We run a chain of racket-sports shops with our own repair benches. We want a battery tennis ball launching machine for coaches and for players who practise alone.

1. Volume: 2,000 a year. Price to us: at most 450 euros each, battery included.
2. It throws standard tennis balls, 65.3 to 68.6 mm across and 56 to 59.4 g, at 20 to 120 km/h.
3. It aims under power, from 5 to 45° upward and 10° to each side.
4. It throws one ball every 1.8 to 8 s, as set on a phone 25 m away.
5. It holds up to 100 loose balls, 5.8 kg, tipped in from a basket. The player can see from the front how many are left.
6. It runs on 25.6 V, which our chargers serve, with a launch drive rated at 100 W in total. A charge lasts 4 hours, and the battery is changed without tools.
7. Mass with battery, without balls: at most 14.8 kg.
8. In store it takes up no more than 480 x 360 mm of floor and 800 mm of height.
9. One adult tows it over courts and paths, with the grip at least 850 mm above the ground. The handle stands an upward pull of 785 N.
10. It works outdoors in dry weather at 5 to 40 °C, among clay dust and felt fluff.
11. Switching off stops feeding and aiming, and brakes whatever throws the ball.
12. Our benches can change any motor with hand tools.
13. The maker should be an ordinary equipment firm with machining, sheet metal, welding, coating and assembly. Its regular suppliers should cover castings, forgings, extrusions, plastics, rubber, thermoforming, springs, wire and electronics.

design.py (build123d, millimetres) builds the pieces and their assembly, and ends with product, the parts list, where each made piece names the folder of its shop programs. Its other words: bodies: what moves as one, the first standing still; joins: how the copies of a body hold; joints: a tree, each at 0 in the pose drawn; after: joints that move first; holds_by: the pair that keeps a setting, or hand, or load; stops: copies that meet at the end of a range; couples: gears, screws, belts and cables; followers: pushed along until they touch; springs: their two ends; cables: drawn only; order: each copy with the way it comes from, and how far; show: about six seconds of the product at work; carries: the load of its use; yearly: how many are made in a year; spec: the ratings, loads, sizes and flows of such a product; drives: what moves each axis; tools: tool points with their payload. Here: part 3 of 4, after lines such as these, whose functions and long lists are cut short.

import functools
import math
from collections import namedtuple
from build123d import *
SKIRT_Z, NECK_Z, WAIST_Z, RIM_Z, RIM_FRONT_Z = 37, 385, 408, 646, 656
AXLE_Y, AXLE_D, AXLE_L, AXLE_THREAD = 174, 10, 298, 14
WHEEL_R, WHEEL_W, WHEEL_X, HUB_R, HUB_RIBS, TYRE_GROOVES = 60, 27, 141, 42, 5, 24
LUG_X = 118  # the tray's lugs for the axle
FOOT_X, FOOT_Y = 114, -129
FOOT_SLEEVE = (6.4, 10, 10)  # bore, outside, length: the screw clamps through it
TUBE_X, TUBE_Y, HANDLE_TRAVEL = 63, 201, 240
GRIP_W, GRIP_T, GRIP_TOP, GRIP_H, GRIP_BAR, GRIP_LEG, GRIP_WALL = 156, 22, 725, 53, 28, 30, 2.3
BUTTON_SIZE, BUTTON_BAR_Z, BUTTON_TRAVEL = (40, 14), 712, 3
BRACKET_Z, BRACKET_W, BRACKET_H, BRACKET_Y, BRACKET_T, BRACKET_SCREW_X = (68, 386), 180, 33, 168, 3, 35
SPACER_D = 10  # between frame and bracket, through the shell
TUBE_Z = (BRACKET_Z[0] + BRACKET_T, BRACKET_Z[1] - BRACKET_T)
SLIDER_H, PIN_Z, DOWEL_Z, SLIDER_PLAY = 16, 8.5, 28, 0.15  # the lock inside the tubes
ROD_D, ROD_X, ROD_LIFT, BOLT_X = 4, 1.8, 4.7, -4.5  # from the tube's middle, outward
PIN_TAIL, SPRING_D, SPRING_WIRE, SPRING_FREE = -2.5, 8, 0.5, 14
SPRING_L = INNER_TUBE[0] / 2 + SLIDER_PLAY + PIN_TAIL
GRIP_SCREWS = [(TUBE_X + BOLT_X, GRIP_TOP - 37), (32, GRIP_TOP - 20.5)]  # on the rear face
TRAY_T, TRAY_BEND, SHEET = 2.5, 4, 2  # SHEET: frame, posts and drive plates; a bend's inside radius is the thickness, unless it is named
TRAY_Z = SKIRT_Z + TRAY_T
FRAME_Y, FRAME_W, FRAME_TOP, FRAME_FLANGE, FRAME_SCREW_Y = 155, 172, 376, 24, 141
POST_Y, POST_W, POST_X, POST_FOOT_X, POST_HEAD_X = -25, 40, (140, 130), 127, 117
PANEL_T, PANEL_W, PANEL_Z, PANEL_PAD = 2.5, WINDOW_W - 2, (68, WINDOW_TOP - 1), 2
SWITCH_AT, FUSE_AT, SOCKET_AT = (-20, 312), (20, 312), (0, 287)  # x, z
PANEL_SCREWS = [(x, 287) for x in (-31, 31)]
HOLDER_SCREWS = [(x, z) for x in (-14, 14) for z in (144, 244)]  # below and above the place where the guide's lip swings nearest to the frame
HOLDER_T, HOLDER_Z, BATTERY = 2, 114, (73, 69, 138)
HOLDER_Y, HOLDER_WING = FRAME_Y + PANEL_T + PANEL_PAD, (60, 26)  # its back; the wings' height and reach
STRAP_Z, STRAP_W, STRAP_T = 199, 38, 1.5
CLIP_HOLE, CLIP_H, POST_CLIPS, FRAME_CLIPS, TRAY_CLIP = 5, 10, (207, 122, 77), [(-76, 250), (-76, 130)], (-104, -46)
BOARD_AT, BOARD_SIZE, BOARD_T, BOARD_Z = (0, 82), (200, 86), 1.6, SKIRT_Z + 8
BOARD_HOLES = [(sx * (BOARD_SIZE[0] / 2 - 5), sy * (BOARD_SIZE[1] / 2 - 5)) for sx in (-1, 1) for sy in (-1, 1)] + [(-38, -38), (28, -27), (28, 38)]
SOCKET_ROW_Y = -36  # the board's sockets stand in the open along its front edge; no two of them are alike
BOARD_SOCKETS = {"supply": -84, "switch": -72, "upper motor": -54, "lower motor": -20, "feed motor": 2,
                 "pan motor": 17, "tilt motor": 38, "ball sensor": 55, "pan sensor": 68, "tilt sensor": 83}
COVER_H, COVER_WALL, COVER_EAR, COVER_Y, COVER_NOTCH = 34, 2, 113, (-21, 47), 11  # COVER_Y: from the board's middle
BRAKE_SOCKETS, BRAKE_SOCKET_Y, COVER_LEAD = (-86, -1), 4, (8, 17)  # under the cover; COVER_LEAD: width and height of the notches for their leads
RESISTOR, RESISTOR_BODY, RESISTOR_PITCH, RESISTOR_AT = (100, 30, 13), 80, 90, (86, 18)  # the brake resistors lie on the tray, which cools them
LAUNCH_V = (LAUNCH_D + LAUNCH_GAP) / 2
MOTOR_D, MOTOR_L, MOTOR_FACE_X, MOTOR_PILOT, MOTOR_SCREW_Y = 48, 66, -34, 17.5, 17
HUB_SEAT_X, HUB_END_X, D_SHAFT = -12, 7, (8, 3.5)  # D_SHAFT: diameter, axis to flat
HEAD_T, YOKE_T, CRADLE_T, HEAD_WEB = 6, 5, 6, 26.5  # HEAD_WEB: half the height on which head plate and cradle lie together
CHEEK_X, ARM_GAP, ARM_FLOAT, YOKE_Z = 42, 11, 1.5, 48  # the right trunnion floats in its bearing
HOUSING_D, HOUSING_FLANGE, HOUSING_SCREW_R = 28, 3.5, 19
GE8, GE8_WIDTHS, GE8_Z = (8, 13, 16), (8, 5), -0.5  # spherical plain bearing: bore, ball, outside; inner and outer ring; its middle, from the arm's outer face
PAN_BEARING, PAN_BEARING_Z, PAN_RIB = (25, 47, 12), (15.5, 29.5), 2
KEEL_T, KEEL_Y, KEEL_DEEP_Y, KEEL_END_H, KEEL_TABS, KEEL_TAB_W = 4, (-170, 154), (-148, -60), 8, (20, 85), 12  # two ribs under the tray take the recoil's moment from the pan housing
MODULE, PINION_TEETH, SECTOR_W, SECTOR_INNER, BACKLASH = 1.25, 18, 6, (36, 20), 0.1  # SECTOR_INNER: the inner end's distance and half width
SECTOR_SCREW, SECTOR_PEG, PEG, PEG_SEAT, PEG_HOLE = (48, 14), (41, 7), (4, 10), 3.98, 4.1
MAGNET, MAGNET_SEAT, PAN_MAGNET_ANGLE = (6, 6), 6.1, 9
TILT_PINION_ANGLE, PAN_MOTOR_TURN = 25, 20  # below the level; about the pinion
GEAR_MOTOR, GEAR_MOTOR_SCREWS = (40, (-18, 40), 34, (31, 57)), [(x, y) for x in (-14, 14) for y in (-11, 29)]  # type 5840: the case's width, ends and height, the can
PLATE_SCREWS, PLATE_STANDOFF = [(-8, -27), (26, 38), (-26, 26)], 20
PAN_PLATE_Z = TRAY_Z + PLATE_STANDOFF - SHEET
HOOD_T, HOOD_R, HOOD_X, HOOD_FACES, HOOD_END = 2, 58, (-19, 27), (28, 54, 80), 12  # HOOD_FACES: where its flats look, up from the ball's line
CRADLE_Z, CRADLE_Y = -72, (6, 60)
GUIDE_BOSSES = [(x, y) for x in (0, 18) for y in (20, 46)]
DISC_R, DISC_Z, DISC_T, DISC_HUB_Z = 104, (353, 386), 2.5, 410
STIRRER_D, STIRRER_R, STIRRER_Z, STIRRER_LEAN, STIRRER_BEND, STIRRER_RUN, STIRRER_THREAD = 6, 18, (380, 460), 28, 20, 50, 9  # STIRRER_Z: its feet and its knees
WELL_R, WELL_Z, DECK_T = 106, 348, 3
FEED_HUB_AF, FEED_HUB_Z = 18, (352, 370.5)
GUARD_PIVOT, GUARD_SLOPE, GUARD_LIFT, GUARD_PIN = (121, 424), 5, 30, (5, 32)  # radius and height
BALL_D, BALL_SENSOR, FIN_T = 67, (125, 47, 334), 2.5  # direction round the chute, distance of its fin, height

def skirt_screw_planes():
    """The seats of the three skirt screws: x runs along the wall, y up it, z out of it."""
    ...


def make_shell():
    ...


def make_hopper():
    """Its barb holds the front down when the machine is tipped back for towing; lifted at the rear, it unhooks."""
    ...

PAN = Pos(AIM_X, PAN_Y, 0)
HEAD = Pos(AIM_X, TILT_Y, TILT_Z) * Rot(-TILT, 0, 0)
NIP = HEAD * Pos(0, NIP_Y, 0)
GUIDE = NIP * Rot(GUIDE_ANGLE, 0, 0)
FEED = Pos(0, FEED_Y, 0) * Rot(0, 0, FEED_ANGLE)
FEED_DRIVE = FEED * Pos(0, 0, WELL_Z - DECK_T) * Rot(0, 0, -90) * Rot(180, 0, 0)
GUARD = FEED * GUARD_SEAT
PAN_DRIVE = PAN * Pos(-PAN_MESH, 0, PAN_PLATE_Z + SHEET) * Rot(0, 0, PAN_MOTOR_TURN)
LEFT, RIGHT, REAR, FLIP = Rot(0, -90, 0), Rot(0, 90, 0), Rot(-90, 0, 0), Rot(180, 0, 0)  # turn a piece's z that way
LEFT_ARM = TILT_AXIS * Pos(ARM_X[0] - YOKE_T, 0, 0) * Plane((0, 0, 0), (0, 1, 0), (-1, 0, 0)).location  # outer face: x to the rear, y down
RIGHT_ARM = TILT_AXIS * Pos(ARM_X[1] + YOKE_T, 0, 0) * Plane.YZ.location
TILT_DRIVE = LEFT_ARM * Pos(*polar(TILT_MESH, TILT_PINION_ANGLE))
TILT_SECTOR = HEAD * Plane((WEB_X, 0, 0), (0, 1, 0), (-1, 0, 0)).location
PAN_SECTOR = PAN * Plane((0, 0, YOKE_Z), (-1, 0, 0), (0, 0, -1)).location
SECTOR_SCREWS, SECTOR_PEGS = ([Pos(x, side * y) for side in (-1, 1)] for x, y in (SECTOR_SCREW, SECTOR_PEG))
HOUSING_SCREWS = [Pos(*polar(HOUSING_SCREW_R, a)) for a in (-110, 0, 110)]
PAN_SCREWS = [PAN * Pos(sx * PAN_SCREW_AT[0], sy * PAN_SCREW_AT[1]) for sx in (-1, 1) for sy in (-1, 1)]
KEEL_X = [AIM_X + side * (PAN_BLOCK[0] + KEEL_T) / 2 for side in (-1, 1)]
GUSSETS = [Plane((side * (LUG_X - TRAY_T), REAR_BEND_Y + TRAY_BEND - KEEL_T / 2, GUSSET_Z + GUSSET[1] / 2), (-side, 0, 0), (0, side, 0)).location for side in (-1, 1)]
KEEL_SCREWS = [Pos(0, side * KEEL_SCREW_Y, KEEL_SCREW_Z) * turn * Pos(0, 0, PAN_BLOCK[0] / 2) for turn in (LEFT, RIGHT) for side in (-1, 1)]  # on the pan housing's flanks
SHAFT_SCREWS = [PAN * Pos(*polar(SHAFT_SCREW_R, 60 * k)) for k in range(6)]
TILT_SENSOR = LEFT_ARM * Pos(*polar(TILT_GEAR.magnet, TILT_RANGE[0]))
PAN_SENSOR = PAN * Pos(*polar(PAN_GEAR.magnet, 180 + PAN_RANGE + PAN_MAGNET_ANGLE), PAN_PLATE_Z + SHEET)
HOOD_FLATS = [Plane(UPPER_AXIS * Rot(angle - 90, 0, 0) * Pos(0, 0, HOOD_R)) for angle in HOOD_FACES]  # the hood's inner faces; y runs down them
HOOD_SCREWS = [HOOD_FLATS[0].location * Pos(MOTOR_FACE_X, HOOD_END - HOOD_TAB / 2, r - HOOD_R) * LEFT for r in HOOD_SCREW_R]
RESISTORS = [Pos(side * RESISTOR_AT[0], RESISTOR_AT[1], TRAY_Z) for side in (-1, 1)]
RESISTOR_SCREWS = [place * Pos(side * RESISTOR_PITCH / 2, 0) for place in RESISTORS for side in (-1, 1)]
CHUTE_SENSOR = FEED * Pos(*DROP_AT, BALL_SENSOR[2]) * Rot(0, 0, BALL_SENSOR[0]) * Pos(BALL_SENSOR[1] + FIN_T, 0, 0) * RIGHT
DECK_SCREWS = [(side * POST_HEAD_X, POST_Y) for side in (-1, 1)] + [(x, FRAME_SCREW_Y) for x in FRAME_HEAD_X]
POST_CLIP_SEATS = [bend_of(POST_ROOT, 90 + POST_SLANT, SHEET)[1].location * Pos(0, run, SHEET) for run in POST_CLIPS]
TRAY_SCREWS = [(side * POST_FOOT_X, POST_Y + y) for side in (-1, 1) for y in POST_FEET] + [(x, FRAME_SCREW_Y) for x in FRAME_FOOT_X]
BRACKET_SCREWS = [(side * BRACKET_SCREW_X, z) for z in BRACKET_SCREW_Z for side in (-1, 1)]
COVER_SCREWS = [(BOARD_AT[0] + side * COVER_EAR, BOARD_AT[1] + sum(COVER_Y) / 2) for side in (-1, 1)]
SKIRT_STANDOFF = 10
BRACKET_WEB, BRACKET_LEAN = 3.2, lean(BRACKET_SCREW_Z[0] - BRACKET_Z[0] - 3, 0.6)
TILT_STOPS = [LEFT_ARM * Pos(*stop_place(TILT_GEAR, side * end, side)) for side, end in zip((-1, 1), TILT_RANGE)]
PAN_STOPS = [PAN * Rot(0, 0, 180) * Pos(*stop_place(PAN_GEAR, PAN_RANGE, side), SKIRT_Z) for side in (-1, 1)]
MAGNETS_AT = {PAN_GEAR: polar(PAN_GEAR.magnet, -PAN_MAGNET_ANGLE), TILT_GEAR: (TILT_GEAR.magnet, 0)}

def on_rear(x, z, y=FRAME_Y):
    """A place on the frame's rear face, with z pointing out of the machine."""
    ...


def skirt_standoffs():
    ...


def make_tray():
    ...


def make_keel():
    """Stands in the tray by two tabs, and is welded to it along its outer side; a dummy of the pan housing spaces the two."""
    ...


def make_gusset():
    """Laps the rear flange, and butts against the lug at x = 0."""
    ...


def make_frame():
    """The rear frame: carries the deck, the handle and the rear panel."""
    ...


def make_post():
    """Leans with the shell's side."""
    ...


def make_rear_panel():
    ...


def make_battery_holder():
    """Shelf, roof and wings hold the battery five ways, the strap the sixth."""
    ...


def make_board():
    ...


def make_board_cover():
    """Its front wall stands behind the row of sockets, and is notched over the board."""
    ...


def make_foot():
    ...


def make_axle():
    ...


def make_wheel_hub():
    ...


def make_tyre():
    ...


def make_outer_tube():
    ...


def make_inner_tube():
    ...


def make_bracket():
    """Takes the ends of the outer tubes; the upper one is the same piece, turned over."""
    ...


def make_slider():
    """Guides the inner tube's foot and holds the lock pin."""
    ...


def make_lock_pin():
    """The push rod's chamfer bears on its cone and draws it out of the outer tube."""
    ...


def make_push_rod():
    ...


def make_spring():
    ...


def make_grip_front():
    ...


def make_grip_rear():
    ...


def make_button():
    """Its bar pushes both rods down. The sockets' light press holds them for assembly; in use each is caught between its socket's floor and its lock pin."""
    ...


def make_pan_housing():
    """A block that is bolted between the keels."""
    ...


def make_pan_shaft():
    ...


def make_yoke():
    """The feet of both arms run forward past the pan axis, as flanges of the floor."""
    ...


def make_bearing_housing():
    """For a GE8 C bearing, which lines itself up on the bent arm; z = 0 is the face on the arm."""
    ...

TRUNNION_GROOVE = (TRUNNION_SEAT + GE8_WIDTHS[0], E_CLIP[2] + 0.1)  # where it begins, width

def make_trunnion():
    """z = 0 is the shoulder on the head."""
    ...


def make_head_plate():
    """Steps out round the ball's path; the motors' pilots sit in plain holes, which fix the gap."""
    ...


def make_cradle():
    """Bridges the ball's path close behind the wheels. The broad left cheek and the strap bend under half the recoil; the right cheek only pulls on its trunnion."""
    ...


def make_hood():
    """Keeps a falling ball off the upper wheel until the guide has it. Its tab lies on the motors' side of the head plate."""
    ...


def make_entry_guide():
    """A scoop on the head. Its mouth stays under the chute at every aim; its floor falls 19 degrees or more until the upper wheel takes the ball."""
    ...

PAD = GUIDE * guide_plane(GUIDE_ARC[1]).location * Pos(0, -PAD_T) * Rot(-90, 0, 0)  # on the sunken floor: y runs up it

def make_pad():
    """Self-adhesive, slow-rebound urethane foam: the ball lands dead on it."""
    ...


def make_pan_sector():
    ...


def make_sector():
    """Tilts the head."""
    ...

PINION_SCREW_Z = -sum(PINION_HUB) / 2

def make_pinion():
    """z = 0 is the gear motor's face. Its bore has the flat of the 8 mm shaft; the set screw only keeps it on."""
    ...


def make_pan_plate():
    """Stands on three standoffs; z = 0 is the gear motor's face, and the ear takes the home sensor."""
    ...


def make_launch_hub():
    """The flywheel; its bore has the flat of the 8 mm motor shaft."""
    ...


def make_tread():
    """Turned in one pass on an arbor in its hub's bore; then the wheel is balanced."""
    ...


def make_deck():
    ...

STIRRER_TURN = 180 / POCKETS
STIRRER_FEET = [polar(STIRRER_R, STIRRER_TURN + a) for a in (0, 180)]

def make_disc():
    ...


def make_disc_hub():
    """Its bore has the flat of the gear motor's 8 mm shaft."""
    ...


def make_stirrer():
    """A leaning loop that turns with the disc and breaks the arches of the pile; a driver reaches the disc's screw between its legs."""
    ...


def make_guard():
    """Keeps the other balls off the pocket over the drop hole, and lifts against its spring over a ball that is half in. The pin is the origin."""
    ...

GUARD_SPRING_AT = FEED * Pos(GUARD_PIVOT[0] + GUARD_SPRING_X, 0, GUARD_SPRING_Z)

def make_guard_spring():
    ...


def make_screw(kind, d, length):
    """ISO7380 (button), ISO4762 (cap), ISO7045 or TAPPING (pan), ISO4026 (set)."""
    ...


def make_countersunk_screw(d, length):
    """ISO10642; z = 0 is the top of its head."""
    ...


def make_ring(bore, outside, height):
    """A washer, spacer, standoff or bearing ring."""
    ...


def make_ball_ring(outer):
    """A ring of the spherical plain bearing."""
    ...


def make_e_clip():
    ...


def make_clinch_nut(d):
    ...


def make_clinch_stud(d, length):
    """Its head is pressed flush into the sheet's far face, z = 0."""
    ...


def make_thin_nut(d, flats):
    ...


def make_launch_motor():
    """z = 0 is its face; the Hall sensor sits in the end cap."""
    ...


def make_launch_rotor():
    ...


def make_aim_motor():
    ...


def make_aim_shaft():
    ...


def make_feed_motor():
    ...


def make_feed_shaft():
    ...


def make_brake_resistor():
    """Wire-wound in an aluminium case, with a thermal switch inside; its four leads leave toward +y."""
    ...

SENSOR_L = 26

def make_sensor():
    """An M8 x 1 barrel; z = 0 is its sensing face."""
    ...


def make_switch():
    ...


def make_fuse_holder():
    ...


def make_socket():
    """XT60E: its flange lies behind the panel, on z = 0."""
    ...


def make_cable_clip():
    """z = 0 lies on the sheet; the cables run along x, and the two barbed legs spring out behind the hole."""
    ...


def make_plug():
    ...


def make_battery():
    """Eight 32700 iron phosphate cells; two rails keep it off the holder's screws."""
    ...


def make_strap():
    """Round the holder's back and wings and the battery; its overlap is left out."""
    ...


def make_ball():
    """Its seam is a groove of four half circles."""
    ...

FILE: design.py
# ================================================================ assembly
BALLS = [(86, -67, 422), (-100.5, -58.5, 424.5), (-40.5, -84.5, 427), (103.5, 61, 428.5), (103.5, -4.5, 430.5), (-13.5, 127.5, 431), (-104.5, 33, 431.5),
         (25, -90, 432), (-58.5, 80, 437), (-102, 129, 438), (40.5, -23, 441), (-61.5, -13.5, 450.5), (26, 173, 457.5), (105, 118.5, 459), (55.5, 36, 466.5),
         (-85.5, -100, 472.5), (-10.5, -48.5, 473.5), (-7, 79, 477.5), (-14, -114, 479), (108, -46, 480), (84, -106.5, 488), (-64.5, 40, 488.5),
         (-79.5, 162, 490.5), (-110.5, 87, 492), (52.5, 101, 494), (77, 162, 497.5), (-110.5, -45, 498.5), (-20, 189.5, 501), (30, -80, 514.5),
         (-52.5, 107.5, 516), (-115.5, 16, 522.5), (115.5, 0, 527), (71.5, 49, 529), (21, 147, 529.5), (-66.5, -123, 531), (-56.5, -57.5, 534),
         (54.5, -23, 535.5), (113, -75, 538), (-2, -130.5, 541), (-106.5, 131.5, 548.5), (116.5, 91, 552.5), (-114, -83, 553), (-62.5, 39.5, 553.5),
         (2, 25, 556.5), (3, 91, 558.5), (88.5, 149.5, 560.5), (74, -127.5, 566.5), (-58.5, 99, 581), (-13.5, -34, 582.5), (106, 33.5, 583), (90, -30, 590.5),
         (32.5, 156, 593.5), (-53, -112, 594.5), (49, 63, 596.5), (-120, 84, 599.5), (16.5, -110.5, 600), (-33, 156, 600), (118, -93, 601), (-96, -1.5, 603.5),
         (-30, 47.5, 610), (117.3, 119.5, 612), (-96, 143.5, 613.5), (-96.5, -66.5, 614.5), (36.5, -51.5, 621.5), (68, -137, 631), (-104.5, -129.5, 631.5),
         (59.5, 9, 633.5), (-34.5, -65, 636.5), (124.5, 1.5, 637), (56, 114, 637.5), (-21, -146.5, 640), (97.5, 63, 640.5), (-6.5, -5.5, 641.5),
         (-71.5, 85, 644), (-124.5, 39, 647), (95, -56, 650.5), (16.5, 64, 654), (-126.5, -26, 656.5), (-67, 10, 661.5), (-52, 145, 662), (121.5, -115, 663),
         (-126, 115.5, 664.5), (7.5, 123, 681)]
# The balls that each one lies on; 0 is the hopper's wall. The lower ones are wedged in the pile, which stands still above the empty pockets
BALL_SEATS = {50: (32, 33, 41), 58: (0, 38, 47), 60: (43, 44, 48), 61: (0, 41, 46), 62: (0, 55, 57), 63: (42, 53, 59), 64: (49, 51, 56), 65: (0, 47, 56),
              66: (0, 53, 63), 67: (51, 54, 64), 68: (49, 53, 63), 69: (0, 50, 51), 70: (52, 54, 61), 71: (0, 53, 56), 72: (50, 54, 61, 67), 73: (49, 60, 64),
              74: (48, 55, 60), 75: (0, 55, 59), 76: (51, 58, 64, 69), 77: (54, 60, 70), 78: (0, 59, 63, 75), 79: (59, 73, 75), 80: (57, 62, 74),
              81: (0, 58, 65, 76), 82: (0, 62, 74), 83: (70, 77, 80)}
SIDES = (1, -1)
LEGS = [Pos(s * TUBE_X, TUBE_Y, TUBE_Z[0]) * Rot(0, 0, 90 - 90 * s) for s in SIDES]  # x points outward

AXLE_ENDS = [Pos(0, AXLE_Y, WHEEL_R) * turn for turn in (RIGHT, LEFT)]
LAUNCH_WHEELS = [NIP * Pos(0, 0, s * LAUNCH_V) * RIGHT for s in SIDES]
AIM_DRIVES = [PAN_DRIVE, TILT_DRIVE]
PINIONS = [drive * Rot(0, 0, toward + 180 / PINION_TEETH) for drive, toward in zip(AIM_DRIVES, (-PAN_MOTOR_TURN, 180 + TILT_PINION_ANGLE))]
SECTORS, SECTOR_COPIES = [PAN_SECTOR, TILT_SECTOR], ["Pan sector-1", "Sector-1"]
ARMS, TRUNNIONS = [LEFT_ARM, RIGHT_ARM], [TILT_SECTOR, HEAD * Pos(CHEEK_X + CRADLE_T, 0, 0) * RIGHT]
SENSOR_NUTS = [PAN_SENSOR, TILT_SENSOR, CHUTE_SENSOR * Pos(0, 0, 0.05), PAN_SENSOR * Pos(0, 0, -SHEET) * FLIP, CHUTE_SENSOR * Pos(0, 0, -FIN_T - 0.05) * FLIP]
SENSORS = [place * Pos(0, 0, -reach) for place, reach in zip(SENSOR_NUTS, (9.5, 8, 9.5))]
CLIPS = [*(Pos(0, POST_Y, 0) * Rot(0, 0, 180) * seat * Rot(0, 0, turn) for seat, turn in zip(POST_CLIP_SEATS, (-90, 0, 0))),
         *(on_rear(*p, FRAME_Y - SHEET) * FLIP * Rot(0, 0, -90) for p in FRAME_CLIPS), Pos(*TRAY_CLIP, TRAY_Z) * Rot(0, 0, 90)]
FOOT_SEATS = [Pos(s * FOOT_X, FOOT_Y, SKIRT_Z - FOOT_SLEEVE[2]) for s in SIDES]
GRIP, PANEL_Y = Pos(0, TUBE_Y, 0), FRAME_Y + PANEL_T
BATTERY_AT = Pos(0, HOLDER_Y + HOLDER_T, HOLDER_Z + HOLDER_T)
DISC = FEED * Rot(0, 0, 30)


def up(z):
    return Pos(0, 0, z)


if __name__ == "__main__":
    post, foot, bracket, outer_tube, inner_tube, slider = make_post(), make_foot(), make_bracket(), make_outer_tube(), make_inner_tube(), make_slider()
    lock_pin, push_rod, spring, wheel_hub, tyre, ball = make_lock_pin(), make_push_rod(), make_spring(), make_wheel_hub(), make_tyre(), make_ball()
    pinion, housing, trunnion, launch_hub, tread = make_pinion(), make_bearing_housing(), make_trunnion(), make_launch_hub(), make_tread()
    launch_motor, launch_rotor, aim_motor, aim_shaft, sensor = make_launch_motor(), make_launch_rotor(), make_aim_motor(), make_aim_shaft(), make_sensor()
    m3x6, m4x6, m4x8, m4x10, m4x12 = (make_screw("ISO7380", *size) for size in ((3, 6), (4, 6), (4, 8), (4, 10), (4, 12)))
    m5x8, m5x10, m5x18, m5x25, m6x12, m6x14, m6x20 = (make_screw("ISO7380", *size) for size in ((5, 8), (5, 10), (5, 18), (5, 25), (6, 12), (6, 14), (6, 20)))
    skirt_screw, stop_screw, set_screw = make_screw("ISO7045", 4, 10), make_screw("ISO4762", 4, 14), make_screw("ISO4026", 3, 5)
    st3x13, sunk_m4, sunk_m5 = make_screw("TAPPING", 2.9, 13), make_countersunk_screw(4, 12), make_countersunk_screw(5, 10)
    keel, gusset, resistor, peg = make_keel(), make_gusset(), make_brake_resistor(), make_ring(0, *PEG)
    nut_m4, nut_m5, nut_m6 = (make_clinch_nut(d) for d in (4, 5, 6))
    stop_stud = make_clinch_stud(4, 10)
    sensor_nut, magnet, dowel, clip, foot_sleeve = make_thin_nut(8, 13), make_ring(0, *MAGNET), make_ring(0, 4, 18), make_cable_clip(), make_ring(*FOOT_SLEEVE)
    wide_m4, wide_m6, washer_m5, wheel_washer = make_ring(4.3, 12, 1), make_ring(6.4, 18, 1.6), make_ring(5.3, 10, 1), make_ring(10.5, 20, 2)
    skirt_standoff, plate_standoff = (make_ring(4, 7.1, height) for height in (SKIRT_STANDOFF, PLATE_STANDOFF))
    board_standoff, spacer = make_ring(3, 4.2, BOARD_Z - SKIRT_Z), make_ring(5.3, SPACER_D, BRACKET_Y - FRAME_Y)
    pan_inner, pan_outer, tilt_inner, tilt_outer = make_ring(PAN_BEARING[0], 35.9, PAN_BEARING[2]), make_ring(36, *PAN_BEARING[1:]), make_ball_ring(False), make_ball_ring(True)

    assembly = Compound(children=[
        Pos() * make_tray(),  # Tray-1
        *[Pos(x, 0, 0) * keel for x in KEEL_X],  # Keel
        *[place * gusset for place in GUSSETS],  # Gusset
        Pos() * make_shell(),  # Shell-1
        Pos() * make_hopper(),  # Hopper-1
        Pos() * make_frame(),  # Frame-1
        *[Pos(0, POST_Y, 0) * Rot(0, 0, turn) * post for turn in (0, 180)],  # Post
        *[Pos(*p, TRAY_Z + SHEET) * nut_m5 for p in TRAY_SCREWS],  # Tray nut
        *[Pos(*p, SKIRT_Z) * FLIP * m5x8 for p in TRAY_SCREWS],  # Tray screw
        *[Pos(*p, FRAME_TOP - SHEET) * FLIP * nut_m5 for p in DECK_SCREWS],  # Deck nut
        *[on_rear(*p, FRAME_Y - SHEET) * FLIP * nut_m5 for p in BRACKET_SCREWS],  # Bracket nut
        *[on_rear(*p, FRAME_Y - SHEET) * FLIP * nut_m4 for p in PANEL_SCREWS + HOLDER_SCREWS],  # Panel nut
        *[place.location * skirt_standoff for place in skirt_standoffs()],  # Skirt standoff
        *[place.location * skirt_screw for place in skirt_screw_planes()],  # Skirt screw
        *[Pos(s * FOOT_X, FOOT_Y, 0) * foot for s in SIDES],  # Foot
        *[Pos(s * FOOT_X, FOOT_Y, TRAY_Z) * nut_m6 for s in SIDES],  # Foot nut
        *[seat * foot_sleeve for seat in FOOT_SEATS],  # Foot sleeve
        *[seat * FLIP * wide_m6 for seat in FOOT_SEATS],  # Foot washer
        *[seat * up(-1.6) * FLIP * m6x20 for seat in FOOT_SEATS],  # Foot screw
        *[place * clip for place in CLIPS],  # Cable clip
        AXLE_ENDS[0] * make_axle(),  # Axle-1
        *[end * up(LUG_X) * wheel_washer for end in AXLE_ENDS],  # Wheel washer
        *[end * up(WHEEL_X) * wheel_hub for end in AXLE_ENDS],  # Wheel hub
        *[end * up(WHEEL_X) * tyre for end in AXLE_ENDS],  # Tyre
        *[end * up(AXLE_L / 2) * wide_m6 for end in AXLE_ENDS],  # Axle washer
        *[end * up(AXLE_L / 2 + 1.6) * m6x12 for end in AXLE_ENDS],  # Axle screw

        PAN * make_pan_housing(),  # Pan housing-1
        *[p * up(TRAY_Z) * m4x8 for p in PAN_SCREWS],  # Pan housing screw
        *[PAN * p * up(KEEL_T) * m6x14 for p in KEEL_SCREWS],  # Keel screw
        *[PAN * up(z) * pan_outer for z in PAN_BEARING_Z],  # Pan bearing outer
        *[PAN * up(z) * pan_inner for z in PAN_BEARING_Z],  # Pan bearing inner
        PAN * make_pan_shaft(),  # Pan shaft-1
        PAN * up(PAN_BEARING_Z[1] - PAN_RIB) * make_ring(25.1, 32, PAN_RIB),  # Pan spacer-1
        PAN * up(PAN_BEARING_Z[0]) * FLIP * make_ring(9, 28, 3),  # Pan washer-1
        PAN * up(PAN_BEARING_Z[0] - 3) * FLIP * make_screw("ISO7380", 8, 16),  # Pan screw-1
        *[p * stop_stud for p in PAN_STOPS],  # Pan stop
        Pos() * make_yoke(),  # Yoke-1
        *[p * up(YOKE_Z + YOKE_T - 0.02) * sunk_m5 for p in SHAFT_SCREWS],  # Yoke screw
        PAN_SECTOR * make_pan_sector(),  # Pan sector-1
        TILT_SECTOR * make_sector(),  # Sector-1
        *[place * Pos(*seat) * magnet for place, seat in zip(SECTORS, MAGNETS_AT.values())],  # Magnet
        *[place * p * up(SECTOR_W - PEG[1]) * peg for place in SECTORS for p in SECTOR_PEGS],  # Sector pin
        *[PAN_SECTOR * p * up(-YOKE_T) * FLIP * m5x10 for p in SECTOR_SCREWS],  # Pan sector screw
        *[TILT_SECTOR * p * up(-HEAD_T - CRADLE_T) * FLIP * m5x18 for p in SECTOR_SCREWS],  # Tilt sector screw
        *[PAN_DRIVE * Pos(*p) * FLIP * plate_standoff for p in PLATE_SCREWS],  # Plate standoff
        PAN_DRIVE * make_pan_plate(),  # Pan plate-1
        *[PAN_DRIVE * Pos(*p, SKIRT_Z - PAN_PLATE_Z - SHEET) * FLIP * m4x8 for p in PLATE_SCREWS],  # Pan plate screw
        *[drive * aim_motor for drive in AIM_DRIVES],  # Aim motor
        *[PAN_DRIVE * Pos(*p, -SHEET) * FLIP * m4x8 for p in GEAR_MOTOR_SCREWS],  # Pan motor screw
        *[TILT_DRIVE * Pos(*p, 0.02 - YOKE_T) * FLIP * sunk_m4 for p in GEAR_MOTOR_SCREWS],  # Tilt motor screw
        *[place * aim_shaft for place in PINIONS],  # Aim shaft
        *[place * pinion for place in PINIONS],  # Pinion
        *[place * up(PINION_SCREW_Z) * RIGHT * up(D_SHAFT[1] + 5) * set_screw for place in PINIONS],  # Set screw
        *[place * sensor for place in SENSORS[:2]],  # Home sensor
        SENSORS[2] * sensor,  # Ball sensor-1
        *[place * sensor_nut for place in SENSOR_NUTS],  # Sensor nut
        *[arm * housing for arm in ARMS],  # Bearing housing
        *[arm * p * up(HOUSING_FLANGE) * m4x8 for arm in ARMS for p in HOUSING_SCREWS],  # Housing screw
        *[arm * up(GE8_Z) * tilt_outer for arm in ARMS],  # Tilt bearing outer
        *[arm * up(GE8_Z) * tilt_inner for arm in ARMS],  # Tilt bearing inner
        *[p * stop_screw for p in TILT_STOPS],  # Tilt stop

        HEAD * make_head_plate(),  # Head plate-1
        GUIDE * make_cradle(),  # Cradle-1
        *[place * trunnion for place in TRUNNIONS],  # Trunnion
        TRUNNIONS[0] * up(TRUNNION_GROOVE[0]) * make_e_clip(),  # Trunnion clip-1
        TRUNNIONS[1] * up(-CRADLE_T) * FLIP * make_ring(5.3, 15, 1.2),  # Trunnion washer-1
        *[place * up(-grip) * FLIP * m5x18 for place, grip in zip(TRUNNIONS, (HEAD_T + CRADLE_T, CRADLE_T + 1.2))],  # Trunnion screw
        GUIDE * make_entry_guide(),  # Entry guide-1
        *[GUIDE * Pos(*p, CRADLE_Z - CRADLE_T) * FLIP * st3x13 for p in GUIDE_BOSSES],  # Guide screw
        PAD * make_pad(),  # Pad-1
        HEAD * make_hood(),  # Hood-1
        *[HEAD * p * up(HOOD_T) * m4x6 for p in HOOD_SCREWS],  # Hood screw
        *[wheel * up(MOTOR_FACE_X) * launch_motor for wheel in LAUNCH_WHEELS],  # Launch motor
        *[wheel * Pos(0, s * MOTOR_SCREW_Y, MOTOR_FACE_X + HEAD_T) * m4x12 for wheel in LAUNCH_WHEELS for s in SIDES],  # Launch motor screw
        *[wheel * up(MOTOR_FACE_X) * launch_rotor for wheel in LAUNCH_WHEELS],  # Launch rotor
        *[wheel * launch_hub for wheel in LAUNCH_WHEELS],  # Launch hub
        *[wheel * tread for wheel in LAUNCH_WHEELS],  # Tread
        *[wheel * up(HUB_END_X) * wide_m4 for wheel in LAUNCH_WHEELS],  # Hub washer
        *[wheel * up(HUB_END_X + 1) * m4x12 for wheel in LAUNCH_WHEELS],  # Hub screw

        Pos() * make_deck(),  # Deck-1
        *[Pos(*p, FRAME_TOP + DECK_T) * m5x8 for p in DECK_SCREWS],  # Deck screw
        FEED_DRIVE * make_feed_motor(),  # Feed motor-1
        *[FEED_DRIVE * Pos(*p, -DECK_T) * FLIP * m4x8 for p in GEAR_MOTOR_SCREWS],  # Feed motor screw
        FEED_DRIVE * make_feed_shaft(),  # Feed shaft-1
        FEED_DRIVE * up(WELL_Z - DECK_T - FEED_HUB_Z[1]) * make_disc_hub(),  # Disc hub-1
        DISC * make_disc(),  # Disc-1
        DISC * Rot(0, 0, STIRRER_TURN) * make_stirrer(),  # Stirrer-1
        *[DISC * Pos(*p, STIRRER_Z[0] - 3) * FLIP * m4x10 for p in STIRRER_FEET],  # Stirrer screw
        FEED * up(FEED_HUB_Z[1] + DISC_T) * wide_m4,  # Disc washer-1
        FEED * up(FEED_HUB_Z[1] + DISC_T + 1) * m4x12,  # Disc screw-1
        GUARD * make_guard(),  # Guard-1
        GUARD * REAR * up(-GUARD_PIN[1] / 2) * make_ring(0, *GUARD_PIN),  # Guard pin-1
        GUARD_SPRING_AT * make_guard_spring(),  # Guard spring-1

        *[Pos(*BOARD_AT, SKIRT_Z) * Pos(*p) * board_standoff for p in BOARD_HOLES],  # Board standoff
        Pos(*BOARD_AT, BOARD_Z) * make_board(),  # Board-1
        *[Pos(*BOARD_AT, BOARD_Z + BOARD_T) * Pos(*p) * m3x6 for p in BOARD_HOLES],  # Board screw
        Pos(*BOARD_AT, TRAY_Z) * Pos(0, sum(COVER_Y) / 2) * make_board_cover(),  # Board cover-1
        *[Pos(*p, SKIRT_Z) * FLIP * nut_m4 for p in COVER_SCREWS],  # Cover nut
        *[Pos(*p, TRAY_Z + 2.5) * m4x8 for p in COVER_SCREWS],  # Cover screw
        *[place * resistor for place in RESISTORS],  # Brake resistor
        *[p * up(-TRAY_T) * FLIP * nut_m4 for p in RESISTOR_SCREWS],  # Resistor nut
        *[p * up(2) * m4x8 for p in RESISTOR_SCREWS],  # Resistor screw
        Pos() * make_rear_panel(),  # Rear panel-1
        *[on_rear(*p, PANEL_Y) * m4x8 for p in PANEL_SCREWS],  # Panel screw
        on_rear(*SWITCH_AT, PANEL_Y) * make_switch(),  # Main switch-1
        on_rear(*FUSE_AT, PANEL_Y) * make_fuse_holder(),  # Fuse holder-1
        on_rear(*FUSE_AT) * FLIP * make_thin_nut(12, 18),  # Fuse nut-1
        on_rear(*SOCKET_AT) * make_socket(),  # Battery socket-1
        *[on_rear(*SOCKET_AT, PANEL_Y) * Pos(s * 12.5, 0) * m3x6 for s in SIDES],  # Socket screw
        on_rear(*SOCKET_AT) * make_plug(),  # Battery plug-1
        Pos() * make_battery_holder(),  # Battery holder-1
        *[on_rear(*p, HOLDER_Y + HOLDER_T) * m4x12 for p in HOLDER_SCREWS],  # Holder screw
        BATTERY_AT * make_battery(),  # Battery-1
        up(STRAP_Z) * make_strap(),  # Battery strap-1

        *[on_rear(*p) * spacer for p in BRACKET_SCREWS],  # Spacer
        *[up(z) * Rot(0, turn, 0) * bracket for z, turn in zip(BRACKET_Z, (0, 180))],  # Bracket
        *[on_rear(*p, BRACKET_Y + BRACKET_WEB) * washer_m5 for p in BRACKET_SCREWS],  # Bracket washer
        *[on_rear(*p, BRACKET_Y + BRACKET_WEB + 1) * m5x25 for p in BRACKET_SCREWS],  # Bracket screw
        *[leg * outer_tube for leg in LEGS],  # Outer tube
        *[leg * slider for leg in LEGS],  # Slider
        *[leg * up(SLIDER_H) * inner_tube for leg in LEGS],  # Inner tube
        *[leg * Pos(BOLT_X, -9, DOWEL_Z) * REAR * dowel for leg in LEGS],  # Dowel
        *[leg * up(PIN_Z) * RIGHT * lock_pin for leg in LEGS],  # Lock pin
        *[leg * Pos(PIN_TAIL - SPRING_L, 0, PIN_Z) * RIGHT * spring for leg in LEGS],  # Lock spring
        *[leg * Pos(ROD_X, 0, PIN_Z + ROD_LIFT) * push_rod for leg in LEGS],  # Push rod
        GRIP * make_button(),  # Button-1
        GRIP * up(BUTTON_BAR_Z - SPRING_L) * spring,  # Button spring-1
        GRIP * Rot(90, 0, 0) * make_grip_front(),  # Grip front-1
        GRIP * Rot(0, 0, 180) * Rot(90, 0, 0) * make_grip_rear(),  # Grip rear-1
        *[on_rear(s * x, z, TUBE_Y + GRIP_T / 2 - 1.2) * st3x13 for x, z in GRIP_SCREWS for s in SIDES],  # Grip screw

        *[Location(centre, (47 * k, 71 * k, 29 * k)) * ball for k, centre in enumerate(BALLS)],  # Ball
    ])


# ================================================================ product
def at(place, x=0, y=0, z=0):
    return [round(v, 3) for v in (place * Pos(x, y, z)).position]


def way(place, x=0, y=0, z=1):
    return [round(v, 6) for v in (place * Pos(x, y, z)).position - place.position]


def of(name, *numbers):
    return [f"{name}-{k}" for k in numbers]


def every(name, count):
    return of(name, *range(1, count + 1))


def made(material, finish, folder=None, threads=()):
    return {"folder": folder, "material": material, "finish": finish, **({"threads": list(threads)} if threads else {})}


def bought(name, finish=None, material=None, grams=None, threads=None):
    return {key: value for key, value in dict(bought=name, finish=finish, material=material, grams=grams, threads=threads).items() if value}


def thread(d, pitch, start, end, male=False):
    return {"male": male, "d": d, "pitch": pitch, "from": list(start), "to": list(end)}


def put(copies, source=None, travel=30, **words):
    return {"put": copies.split("|") if isinstance(copies, str) else copies, **({"from": list(source), "travel": travel} if source else {}), **words}


def group(name, *steps):
    return {"group": name, "steps": list(steps)}


def cable(d, finish, *points):
    """A point is (place, heading) on the chassis, or (body, place, heading)."""
    return {"d": d, "finish": finish, "through": [[*(body or ["chassis"]), list(place), list(heading)] for *body, place, heading in points]}


def clipped(k, aside=0):
    """A cable's point in a clip."""
    return at(CLIPS[k - 1], 0, aside, CLIP_H), way(CLIPS[k - 1], 1, 0, 0)


def into(socket, x=0, lane=None):
    """A cable's last points: along its lane (y, z) before the board's cover, and down into a socket."""
    x, y = BOARD_AT[0] + BOARD_SOCKETS[socket] + x, BOARD_AT[1] + SOCKET_ROW_Y
    run = [((LANE_X, *lane), X), ((x - 20, *lane), X)] if lane else []
    return [*run, ((x, y, lane[1] - 20 if lane else TRAY_Z + COVER_H), NZ), ((x, y, BOARD_Z + BOARD_T + 4), NZ)]


def to_brake(k):
    """A brake resistor's last points: through the cover's notch and into its plug."""
    x, z = BOARD_AT[0] + BRAKE_SOCKETS[k], BOARD_Z + BOARD_T + 5
    return [((x, BOARD_AT[1] + y, z), Y) for y in (COVER_Y[0], BRAKE_SOCKET_Y - 15)]


BODY, BLACK, STEEL, PLATED = "#3e3e40 plastic", "black plastic", "black paint", "zinc steel"
X, Y, Z, NX, NY, NZ = (1, 0, 0), (0, 1, 0), (0, 0, 1), (-1, 0, 0), (0, -1, 0), (0, 0, -1)
LAUNCH_MOTOR = "permanent-magnet DC motor 24 V 50 W 6500 rpm with Hall speed sensor"
AIM_GEAR_MOTOR = "worm gear motor 5840 24 V 8 W 100:1 with Hall encoder"  # its output stage bears 6 N m, which is 48 N m at tilt and 64 at pan
FEED_GEAR_MOTOR = "worm gear motor 5840 24 V 8 W 500:1"
PAN_BEARING_NAME, TILT_BEARING_NAME = "angular contact ball bearing 7005 AC 2RS 25 x 47 x 12", "spherical plain bearing GE8 C 8 x 16 x 8"
SHAFT_ENDS = HUB_END_X - MOTOR_FACE_X - 0.5, WELL_Z - DECK_T - FEED_HUB_Z[1] + 0.5

PIECES = {
    "Shell": made("ABS", BODY), "Hopper": made("ABS", BODY), "Deck": made("ABS", BLACK), "Disc": made("ABS", BLACK),
    "Entry guide": made("ABS", BLACK), "Board cover": made("ABS", BLACK), "Rear panel": made("ABS", BLACK),
    "Pad": made("foam", "black foam"), "Slider": made("acetal (POM)", BLACK), "Bracket": made("PA6-GF30", "#2a2a2b plastic"),
    "Grip front": made("PA6-GF30", "#2a2a2b plastic"), "Grip rear": made("PA6-GF30", "#2a2a2b plastic"),
    "Button": made("ABS", "#2a2a2b plastic"),
    "Wheel hub": made("PA6-GF30", "#a0a0a2 plastic"), "Tyre": made("rubber", "black rubber"), "Foot": made("rubber", "black rubber"),
    "Launch hub": made("aluminium A380", "black paint"), "Tread": made("TPU", "black rubber"),  # each wheel is balanced in two planes to G6.3, 3 g mm, with epoxy putty inside its rim; the putty is left out
    "Head plate": made("mild steel S235", STEEL), **{name: made("structural steel S355", STEEL) for name in ("Tray", "Keel", "Gusset", "Yoke", "Cradle")},
    **{name: made("steel DC01", STEEL) for name in ("Frame", "Pan plate")}, **{name: made("aluminium 5052-H32", "black paint") for name in ("Post", "Hood", "Battery holder")},
    "Guard": made("stainless steel 304", "stainless steel"), "Push rod": made("stainless steel 304", "stainless steel"),
    "Stirrer": made("stainless steel 304", "stainless steel", threads=[thread(4, 0.7, (s * STIRRER_R, 0, STIRRER_Z[0]), (s * STIRRER_R, 0, STIRRER_Z[0] + STIRRER_THREAD)) for s in SIDES]),
    **{name: made("aluminium 6061-T6", "aluminium") for name in ("Bearing housing", "Disc hub")}, "Pan housing": made("aluminium 6061-T6", "black anodised aluminium"),
    **{name: made("free-cutting steel 11SMnPb30", PLATED) for name in ("Trunnion", "Lock pin", "Axle")},
    **{name: made("steel C45", "blackened steel") for name in ("Pinion", "Sector", "Pan sector")}, "Pan shaft": made("steel C45", PLATED),
    "Outer tube": made("aluminium 6063-T6", "black paint"), "Inner tube": made("aluminium 6063-T6", "black paint"),
    "Lock spring": made("spring steel", "steel", "spring"), "Button spring": made("spring steel", "steel", "spring"),
    "Guard spring": made("stainless steel 304", "stainless steel"), "Board": made("FR4", "green plastic"),

    "Launch motor": bought(LAUNCH_MOTOR, "black paint", "steel", 380, [thread(4, 0.7, (0, s * MOTOR_SCREW_Y, 0), (0, s * MOTOR_SCREW_Y, -7)) for s in SIDES]),
    "Launch rotor": bought(LAUNCH_MOTOR, "steel", "steel", 190, [thread(4, 0.7, (0, 0, SHAFT_ENDS[0]), (0, 0, SHAFT_ENDS[0] - 12))]),
    "Aim motor": bought(AIM_GEAR_MOTOR, PLATED, "steel", 320, [thread(4, 0.7, (*p, 0), (*p, 8)) for p in GEAR_MOTOR_SCREWS]),
    "Aim shaft": bought(AIM_GEAR_MOTOR, "steel", "steel", 45),
    "Brake resistor": bought("aluminium-housed brake resistor 3.3 ohm 60 W with 130 C thermal switch", "aluminium", "aluminium", 75),
    "Feed motor": bought(FEED_GEAR_MOTOR, PLATED, "steel", 320, [thread(4, 0.7, (*p, 0), (*p, 8)) for p in GEAR_MOTOR_SCREWS]),
    "Feed shaft": bought(FEED_GEAR_MOTOR, "steel", "steel", 45, [thread(4, 0.7, (0, 0, SHAFT_ENDS[1]), (0, 0, SHAFT_ENDS[1] + 12))]),
    "Home sensor": bought("Hall proximity sensor M8x1 5-30 V NPN", "nickel", "brass", 8, [thread(8, 1, (0, 0, 0), (0, 0, SENSOR_L - 4), True)]),
    "Ball sensor": bought("diffuse photoelectric sensor M8x1 5-30 V NPN", "nickel", "brass", 8, [thread(8, 1, (0, 0, 0), (0, 0, SENSOR_L - 4), True)]),
    "Battery": bought("LiFePO4 battery pack 25.6 V 6 Ah with protection board and thermistor", BLACK, "ABS", 1400),
    "Battery plug": bought("XT60 cable plug 30 A", "yellow plastic", "PA6", 5),
    "Battery socket": bought("XT60E panel socket 30 A", "yellow plastic", "PA6", 7, [thread(3, 0.5, (s * 12.5, 0, 0), (s * 12.5, 0, -4)) for s in SIDES]),
    "Fuse holder": bought("panel fuse holder 5x20 with T10 A fuse", BLACK, "PA6", 8, [thread(12, 1, (0, 0, 0), (0, 0, -11), True)]),
    "Main switch": bought("SWITCH rocker"), "Magnet": bought("samarium-cobalt disc magnet 6 x 6", "steel", "steel"), "Sector pin": bought("ISO2338 4x10"), "Dowel": bought("ISO2338 4x18"),
    "Battery strap": {**bought("hook-and-loop cinch strap 38 x 400", BLACK, "fabric", 20), "flexible": True}, "Guard pin": bought("ISO2338 5x32", "stainless steel"),
    "Pan bearing outer": bought(PAN_BEARING_NAME, "steel", "steel", 44), "Pan bearing inner": bought(PAN_BEARING_NAME, "steel", "steel", 30),
    "Tilt bearing outer": bought(TILT_BEARING_NAME, "steel", "steel"), "Tilt bearing inner": bought(TILT_BEARING_NAME, "steel", "steel"),
    "Skirt screw": bought("ISO7045 M4x10", PLATED), "Axle screw": bought("ISO7380 M6x12", PLATED),

    "Spacer": bought("round spacer 10 x 5.3 x 13", "black paint", "aluminium"), "Foot sleeve": bought("round spacer 10 x 6.4 x 10", PLATED, "steel"),
    "Pan spacer": bought("ground spacer ring 25 x 32 x 2", "steel", "steel"), "Pan washer": bought("ISO 7094 extra wide washer M8", PLATED, "steel"),
    "Cable clip": bought("push-mount cable clip for a 5 mm hole", BLACK, "PA6"),
    **{name: bought(f"ISO 7093 wide washer M{d}", PLATED, "steel") for name, d in (("Hub washer", 4), ("Disc washer", 4), ("Trunnion washer", 5), ("Axle washer", 6), ("Foot washer", 6))},
    # All machine screws are bought with a locking patch (DIN 267-28).
    **{name: bought(size) for size, names in {
        "ISO7380 M3x6": ("Board screw", "Socket screw"),
        "ISO7380 M4x6": ("Hood screw",),
        "ISO7380 M4x8": ("Pan housing screw", "Pan motor screw", "Pan plate screw", "Housing screw", "Feed motor screw", "Panel screw", "Cover screw", "Resistor screw"),
        "ISO7380 M4x10": ("Stirrer screw",), "ISO7380 M4x12": ("Hub screw", "Disc screw", "Launch motor screw", "Holder screw"),
        "ISO7380 M5x8": ("Tray screw", "Deck screw"), "ISO7380 M5x10": ("Pan sector screw",), "ISO7380 M5x18": ("Tilt sector screw", "Trunnion screw"), "ISO7380 M5x25": ("Bracket screw",),
        "ISO10642 M4x12": ("Tilt motor screw",), "ISO10642 M5x10": ("Yoke screw",),
        "ISO7380 M6x14": ("Keel screw",), "ISO7380 M6x20": ("Foot screw",), "ISO7380 M8x16": ("Pan screw",), "ISO4762 M4x14": ("Tilt stop",), "ISO4026 M3x5": ("Set screw",),
        "TAPPING 2.9x13": ("Guide screw", "Grip screw"), "DIN6799 6": ("Trunnion clip",),
        "CLINCH M4": ("Panel nut", "Cover nut", "Resistor nut"), "CLINCH M5": ("Tray nut", "Deck nut", "Bracket nut"), "CLINCH M6": ("Foot nut",), "ISO4035 M8x1": ("Sensor nut",), "ISO4035 M12x1": ("Fuse nut",),
        "STANDOFF M4x10": ("Skirt standoff",), "STANDOFF M4x20": ("Plate standoff",), "STANDOFF M3x8": ("Board standoff",), "STUD M4x10": ("Pan stop",),
        "ISO7089 M5": ("Bracket washer",), "NYLON M10": ("Wheel washer",)}.items() for name in names},
    "Ball": {**bought("tennis ball", "#b4cf1e plastic", "felt", 58), "prop": True},
}
for name, piece in PIECES.items():
    if "folder" in piece:
        piece["folder"] = piece["folder"] or name.lower().replace(" ", "_")


def launch_wheel(k):
    return [f"{name}-{k}" for name in ("Launch rotor", "Launch hub", "Tread", "Hub washer", "Hub screw")]


def pinion_steps(k):
    return put(f"Pinion-{k}", way(AIM_DRIVES[k - 1], z=-1)), put(f"Set screw-{k}", way(PINIONS[k - 1], 1, 0, 0), 10)


def sector_group(k, name):
    return group(name, put(SECTOR_COPIES[k - 1]), put([f"Magnet-{k}", *of("Sector pin", 2 * k - 1, 2 * k)], way(SECTORS[k - 1], z=-1)))


def leg(k):
    out = way(LEGS[k - 1], 1, 0, 0)
    return group(f"leg {k}", put(f"Slider-{k}"), put(f"Lock spring-{k}", out), put(f"Lock pin-{k}", out), put(f"Inner tube-{k}", Z, 70), put(f"Dowel-{k}", Y))


ORDER = [
    put("Tray-1"), put(every("Keel", 2), NZ), put(every("Gusset", 2), Z),
    put(every("Foot nut", 2) + ["Cable clip-6"], Z), put(every("Pan stop", 2) + every("Cover nut", 2) + every("Resistor nut", 4) + every("Board standoff", len(BOARD_HOLES)), NZ),
    *[put(f"Skirt standoff-{k}", way(place.location, z=-1), 14) for k, place in enumerate(skirt_standoffs(), 1)],
    put("Board-1", Z), put(every("Board screw", len(BOARD_HOLES)), Z), put(every("Brake resistor", 2), Z), put(every("Resistor screw", 4), Z),
    put("Board cover-1", Z), put(every("Cover screw", 2), Z, 40),
    group("pan bearing", put("Pan housing-1"), put("Pan bearing outer-1|Pan bearing inner-1", NZ), put("Pan spacer-1", Z), put("Pan bearing outer-2|Pan bearing inner-2", Z)),
    put("@pan bearing", NZ), put(every("Pan housing screw", 4), Z), put(of("Keel screw", 1, 2), NX), put(of("Keel screw", 3, 4), X),
    put(every("Foot", 2), NZ), put(every("Foot sleeve", 2), NZ, 45), put(every("Foot washer", 2), NZ, 35), put(every("Foot screw", 2), NZ, 55),
    group("aiming unit",
          put("Yoke-1"), put("Pan shaft-1", NZ), put(every("Yoke screw", 6), Z),
          sector_group(1, "pan sector"), put("@pan sector", NZ), put(every("Pan sector screw", 2), Z),
          put("Aim motor-2|Aim shaft-2", NX), put(every("Tilt motor screw", 4), X), *pinion_steps(2),
          group("head",
                put("Cradle-1"), put("Head plate-1", NX), put("Trunnion-1", NX), put("Trunnion screw-1", X, 24),
                put("Trunnion-2", X), put("Trunnion washer-1", NX, 10), put("Trunnion screw-2", NX, 24),
                sector_group(2, "tilt sector"), put("@tilt sector", NX), put(every("Tilt sector screw", 2), X, 24),
                *[put([f"Launch motor-{k}", f"Launch rotor-{k}"], NX, 50) for k in (1, 2)], put(every("Launch motor screw", 4), X),
                *[step for k in (1, 2) for step in (group(f"launch wheel {k}", put(f"Launch hub-{k}"), put(f"Tread-{k}", X, 60)), put(f"@launch wheel {k}", X, 100))],
                put(every("Hub washer", 2), X), put(every("Hub screw", 2), X, 40), put("Hood-1", way(HEAD * HOOD_FLATS[1].location), 40), put(every("Hood screw", 2), NX)),
          put("@head", NY, 220),
          *[step for k, side in ((1, NX), (2, X)) for step in (
              group(f"tilt bearing {k}", put(f"Bearing housing-{k}"), put([f"Tilt bearing outer-{k}", f"Tilt bearing inner-{k}"], [-v for v in side])),
              put(f"@tilt bearing {k}", side), put(of("Housing screw", 3 * k - 2, 3 * k - 1, 3 * k), side))],
          put("Trunnion clip-1", way(TRUNNIONS[0], -1, 0, 0), 15),
          put(every("Tilt stop", 2), NX), put("Home sensor-2", NX), put("Sensor nut-2", NX),
          group("guide", put("Entry guide-1"), put("Pad-1", way(GUIDE), 130)),
          put("@guide", path=[way(GUIDE, 0, 0, 1), way(GUIDE, 0, 150, 0)]), put(every("Guide screw", 4), way(GUIDE, z=-1), 16)),
    put("@aiming unit", Z, 60), put("Pan washer-1", NZ, 12), put("Pan screw-1", NZ, 15),
    group("pan drive", put("Pan plate-1"), put(every("Plate standoff", 3) + ["Home sensor-1"], Z), put("Sensor nut-1", Z), put("Sensor nut-4", NZ, 12),
          put("Aim motor-1|Aim shaft-1", Z), put(every("Pan motor screw", 4), NZ), *pinion_steps(1)),
    put("@pan drive", path=[[-8, -3, 0], [0, 0, 14], [-15, -10, 0], [0, 0, 260]]), put(every("Pan plate screw", 3), NZ),
    group("rear frame", put("Frame-1"), put(of("Tray nut", 5, 6, 7), Z, 10), put(of("Deck nut", 3, 4), NZ, 10), put(every("Bracket nut", 4) + every("Panel nut", 6) + of("Cable clip", 4, 5), NY, 10)), put("@rear frame", Z),
    *[step for k, side in ((1, 2), (2, 1)) for step in (
        group(f"post {k}", put(f"Post-{k}"), put(of("Tray nut", 2 * side - 1, 2 * side), Z, 10), put(f"Deck nut-{side}", NZ, 10)), put(f"@post {k}", path=[[0, 0, 18], [0, 40, 0], [0, 0, 340]]))],
    put(every("Tray screw", 7), NZ), put(every("Cable clip", 3), way(CLIPS[0]), 10),
    group("panel", put("Rear panel-1"), put("Main switch-1|Fuse holder-1", Y, 40), put("Fuse nut-1|Battery socket-1", NY), put(every("Socket screw", 2), Y)),
    put("@panel", Y, 50), put(every("Panel screw", 2), Y),  # all leads are laid and plugged in while the chassis is open
    group("feeder",
          put("Deck-1"), put("Sensor nut-5", NZ), put("Ball sensor-1", way(CHUTE_SENSOR), 12), put("Sensor nut-3", way(CHUTE_SENSOR)),
          put("Feed motor-1|Feed shaft-1", NZ, 40), put(every("Feed motor screw", 4), Z), put("Disc hub-1", Z),
          group("disc", put("Disc-1"), put("Stirrer-1", Z, 40), put(every("Stirrer screw", 2), NZ, 40)),
          put("@disc", Z, 80), put("Disc washer-1", Z, 50), put("Disc screw-1", Z, 50),
          put("Guard spring-1", Z, 50), put("Guard-1", Z), put("Guard pin-1", way(GUARD, 0, 1, 0), 35)),
    put("@feeder", Z, 80), put(every("Deck screw", 4), Z, 40),
    put("Shell-1", Z, 520), *[put(f"Skirt screw-{k}", way(place.location)) for k, place in enumerate(skirt_screw_planes(), 1)],
    put("Axle-1", X, 300), put("Wheel washer-1", X, 40), put("Wheel washer-2", NX, 40),
    *[step for k, side in ((1, X), (2, NX)) for step in (
        group(f"wheel {k}", put(f"Wheel hub-{k}"), put(f"Tyre-{k}", side, 40)), put(f"@wheel {k}", side, 50), put(f"Axle washer-{k}", side), put(f"Axle screw-{k}", side))],
    put("Battery holder-1", Y), put(every("Holder screw", 4), Y, 90),
    group("handle",
          leg(1), leg(2), put("@leg 1"), put("@leg 2", NX),
          *[put(f"Outer tube-{k}", NZ, 330, aside={f"Lock pin-{k}": way(LEGS[k - 1], -BUTTON_TRAVEL, 0, 0)}) for k in (1, 2)],
          put("Bracket-1", NZ, 40), put("Bracket-2", Z, 370),
          *[put(f"Push rod-{k}", Z, 640) for k in (1, 2)],
          group("release", put("Button-1"), put("Button spring-1", NZ, 20)), put("@release", Z),
          put("Grip front-1", NY), put("Grip rear-1", Y), put(every("Grip screw", 4), Y)),
    put(every("Spacer", 4), Y), put("@handle", Y, 80), put(every("Bracket washer", 4), Y), put(every("Bracket screw", 4), Y),
    put("Hopper-1", Z, 350), put("Battery-1", Y, 100), put("Battery strap-1", in_place="tied"), put("Battery plug-1", Y),
    *[put(f"Ball-{k}", Z, 330) for k in range(1, len(BALLS) + 1)],
]

SHEATH, RED, LANE_X = "black rubber", "red plastic", -48
TERMINALS = [at(on_rear(*SOCKET_AT), s * 3.6, 0, -12) for s in SIDES], [at(on_rear(*SWITCH_AT, PANEL_Y), s * 3.5, 0, -17) for s in SIDES]
CABLES = [
    cable(6, SHEATH, (at(BATTERY_AT, 0, BATTERY[1] - 14, BATTERY[2] + 6), Z), ((0, 208, 280), (0, -1, 1)), (at(on_rear(*SOCKET_AT), z=18), NY)),
    cable(2.6, RED, (TERMINALS[0][0], NY), ((12, 134, 289), (1, 0, 0.4)), (at(on_rear(*FUSE_AT, PANEL_Y), 0, 5, -19), Z)),
    cable(2.6, RED, (at(on_rear(*FUSE_AT, PANEL_Y), z=-27), NY), ((7, 120, 318), NX), ((-50, 126, 316), (-1, 0.3, -0.3)), clipped(4, 1.5), clipped(5, 1.5), ((-81, 100, 88), NY), ((-81.5, 60, 86), NY), *into("supply", 2.5)),
    cable(2.6, SHEATH, (TERMINALS[0][1], NY), ((-13, 134, 288), NX), ((-56, 141, 286), NX), clipped(4, -4), clipped(5, -4), ((-86, 100, 88), NY), ((-86.5, 60, 86), NY), *into("supply", -2.5)),
    *[cable(2.2, RED, (terminal, NY), ((-36, 131 + 3 * k, 311), NX), ((-66, 140, 292), (-0.5, 0.2, -1)), clipped(4, 4 - 5.3 * k), clipped(5, 4 - 5.3 * k), ((-70 - 4 * k, 100, 88), NY), ((-70 - 4 * k, 60, 86), NY), *into("switch", 2 - 4 * k))
      for k, terminal in enumerate(TERMINALS[1])],
    # The launch motors' loops are 50 mm or more longer than their farthest aim asks.
    cable(6, SHEATH, ("head", at(LAUNCH_WHEELS[0], z=MOTOR_FACE_X - MOTOR_L), NX), ("head", (-74, -62, 254), (-0.4, -0.9, -1)), ((-92, -92, 205), (-0.3, -0.2, -1)), clipped(2, -3.2), ((-98, 28, 146), (0.8, 0.7, -1)), *into("upper motor")),
    cable(6, SHEATH, ("head", at(LAUNCH_WHEELS[1], z=MOTOR_FACE_X - MOTOR_L), NX), ("head", (-72, -78, 112), (-0.3, -1, 0)), ((-88, -122, 132), (-0.5, -0.1, 1)), ((-112, -88, 162), (-0.4, 1, 0.2)), clipped(2, 3.2),
          ((-106, 30, 132), (0.6, 0.6, -1)), ((-66, 46, 90), (1, 0, -0.2)), *into("lower motor", lane=(46, 88))[1:]),
    cable(4, SHEATH, ("yoke", at(TILT_DRIVE, 0, 88, 33.5), NX), ("yoke", (-70, 12, 84), (-0.2, 0, 1)), ((-76, -22, 134), (-0.2, -1, 0.2)), ((-106, -58, 128), (-1, 0, -0.2)), clipped(3, 2),
          ((-96, 30, 96), (1, 0.7, -0.4)), *into("tilt motor", lane=(53, 88))),
    cable(3, SHEATH, ("yoke", at(SENSORS[1], z=SENSOR_L), NX), ("yoke", (-58, -40, 190), (-0.3, -0.3, -1)), ((-88, -66, 136), (-0.7, -0.2, -1)), clipped(3, -2), ((-88, 34, 104), (1, 0.6, -0.3)), *into("tilt sensor", lane=(53, 97))),
    cable(4, SHEATH, (at(PAN_DRIVE, 0, 97, 18), way(PAN_DRIVE, 0, 1, 0)), ((-102, 20, 80), (0.7, 1, 0)), *into("pan motor", lane=(53, 82))),
    cable(3, SHEATH, (at(SENSORS[0], z=SENSOR_L), Z), ((-70, -158, 88), (-1, -0.2, -0.4)), ((-128, -112, 54), Y), ((-124, -76, 50), (0.3, 1, 0)), clipped(6), ((-84, -10, 62), (0.1, 1, 1)), ((-80, 24, 88), (0.4, 1, 0.4)),
          *into("pan sensor", lane=(49, 97))),
    cable(5, "white plastic", (at(RESISTORS[0], -31, RESISTOR[1] / 2, 7), Y), ((-106, 45, 53), (1, 0.5, 0)), *to_brake(0)),
    cable(5, "white plastic", (at(RESISTORS[1], -31, RESISTOR[1] / 2, 7), Y), ((40, 36, 47), NX), ((12, 34, 48), NX), ((-5, 48, 52), Y), *to_brake(1)),
    cable(4, SHEATH, (at(FEED_DRIVE, 0, 97, 18), way(FEED_DRIVE, 0, 1, 0)), ((-88, -68, 312), (-1, 0.6, -1)), clipped(1, -2), ((-116, 26, 170), (0.1, 0.4, -1)), *into("feed motor", lane=(43, 94))),
    cable(3, SHEATH, (at(SENSORS[2], z=SENSOR_L), way(SENSORS[2])), ((-68, 78, 335), (-1, -0.4, 0)), ((-118, 10, 326), (-0.1, -1, -0.7)), clipped(1, 2), ((-118, 34, 170), (0.1, 0.5, -1)), *into("ball sensor", lane=(45, 98))),
]

product = {
    "name": "Tennis ball machine",
    "yearly": 2000,
    "pieces": PIECES,
    "bodies": {
        "chassis": ["Tray-1"],
        "yoke": ["Yoke-1", "Pan shaft-1", "Pan spacer-1", "Pan washer-1", "Pan screw-1", "Pan sector-1", "Magnet-1", "Aim motor-2", "Home sensor-2", "Sensor nut-2", *every("Tilt motor screw", 4),
                 *every("Yoke screw", 6), *every("Housing screw", 6),
                 *(copy for name in ("Pan bearing inner", "Pan sector screw", "Sector pin", "Bearing housing", "Tilt bearing outer", "Tilt stop") for copy in every(name, 2))],
        "head": ["Head plate-1", "Cradle-1", "Entry guide-1", "Pad-1", "Hood-1", "Trunnion washer-1", "Trunnion clip-1", "Sector-1", "Magnet-2", *of("Sector pin", 3, 4), *every("Guide screw", 4), *every("Launch motor screw", 4),
                 *(copy for name in ("Trunnion", "Trunnion screw", "Tilt bearing inner", "Tilt sector screw", "Hood screw", "Launch motor") for copy in every(name, 2))],
        "upper wheel": launch_wheel(1), "lower wheel": launch_wheel(2),
        "pan pinion": ["Pinion-1", "Aim shaft-1", "Set screw-1"], "tilt pinion": ["Pinion-2", "Aim shaft-2", "Set screw-2"],
        "feed disc": ["Disc-1", "Disc hub-1", "Feed shaft-1", "Disc washer-1", "Disc screw-1", "Stirrer-1", *every("Stirrer screw", 2)], "guard": ["Guard-1"],
        "right wheel": ["Wheel hub-1", "Tyre-1"], "left wheel": ["Wheel hub-2", "Tyre-2"],
        "handle": ["Grip front-1", "Grip rear-1", "Button spring-1", *every("Grip screw", 4), *(copy for name in ("Inner tube", "Slider", "Dowel", "Lock spring") for copy in every(name, 2))],
        "button": ["Button-1", *every("Push rod", 2)], "right lock": ["Lock pin-1"], "left lock": ["Lock pin-2"],
    },
    "joins": [
        *[[copy, "Tray-1", "press"] for copy in every("Foot nut", 2) + every("Pan stop", 2) + every("Cover nut", 2) + every("Resistor nut", 4) + every("Board standoff", len(BOARD_HOLES)) + every("Skirt standoff", 3)],
        *[[copy, "Tray-1", "weld"] for copy in every("Keel", 2) + every("Gusset", 2)],  # MIG fillets, 3 mm
        *[[f"Sector pin-{k + 1}", SECTOR_COPIES[k // 2], "press"] for k in range(4)], ["Pad-1", "Entry guide-1", "glue"],
        *[[copy, sheet, "snap"] for copy, sheet in zip(every("Cable clip", 6), ["Post-2"] * 3 + ["Frame-1"] * 2 + ["Tray-1"])],
        *[[copy, "Pan plate-1", "press"] for copy in every("Plate standoff", 3)],
        *[[copy, "Frame-1", "press"] for copy in of("Tray nut", 5, 6, 7) + of("Deck nut", 3, 4) + every("Bracket nut", 4) + every("Panel nut", 6)],
        *[[copy, f"Post-{k}", "press"] for k, side in ((1, 2), (2, 1)) for copy in of("Tray nut", 2 * side - 1, 2 * side) + of("Deck nut", side)],
        *[[f"{a}-{k}", b if "-" in b else f"{b}-{k}", how] for k in (1, 2) for a, b, how in (
            ("Pan bearing outer", "Pan housing-1", "press"), ("Tilt bearing outer", "Bearing housing", "press"), ("Push rod", "Button-1", "press"),
            ("Magnet", SECTOR_COPIES[k - 1], "glue"), ("Dowel", "Inner tube", "press"), ("Tread", "Launch hub", "overmould"), ("Tyre", "Wheel hub", "overmould"))],
        *[[f"Ball-{k}", f"Ball-{j}" if j else "Hopper-1", "rests"] for k, seats in BALL_SEATS.items() for j in seats],
        ["Hopper-1", "Shell-1", "snap"], ["Guard pin-1", "Deck-1", "press"], ["Battery strap-1", "Battery holder-1", "tie"], ["Battery strap-1", "Battery-1", "tie"],
        ["Battery plug-1", "Battery socket-1", "press"],  # its sprung contacts hold it, and it is pulled by hand
        ["Main switch-1", "Rear panel-1", "press"],  # its own barbs snap behind the panel
    ],
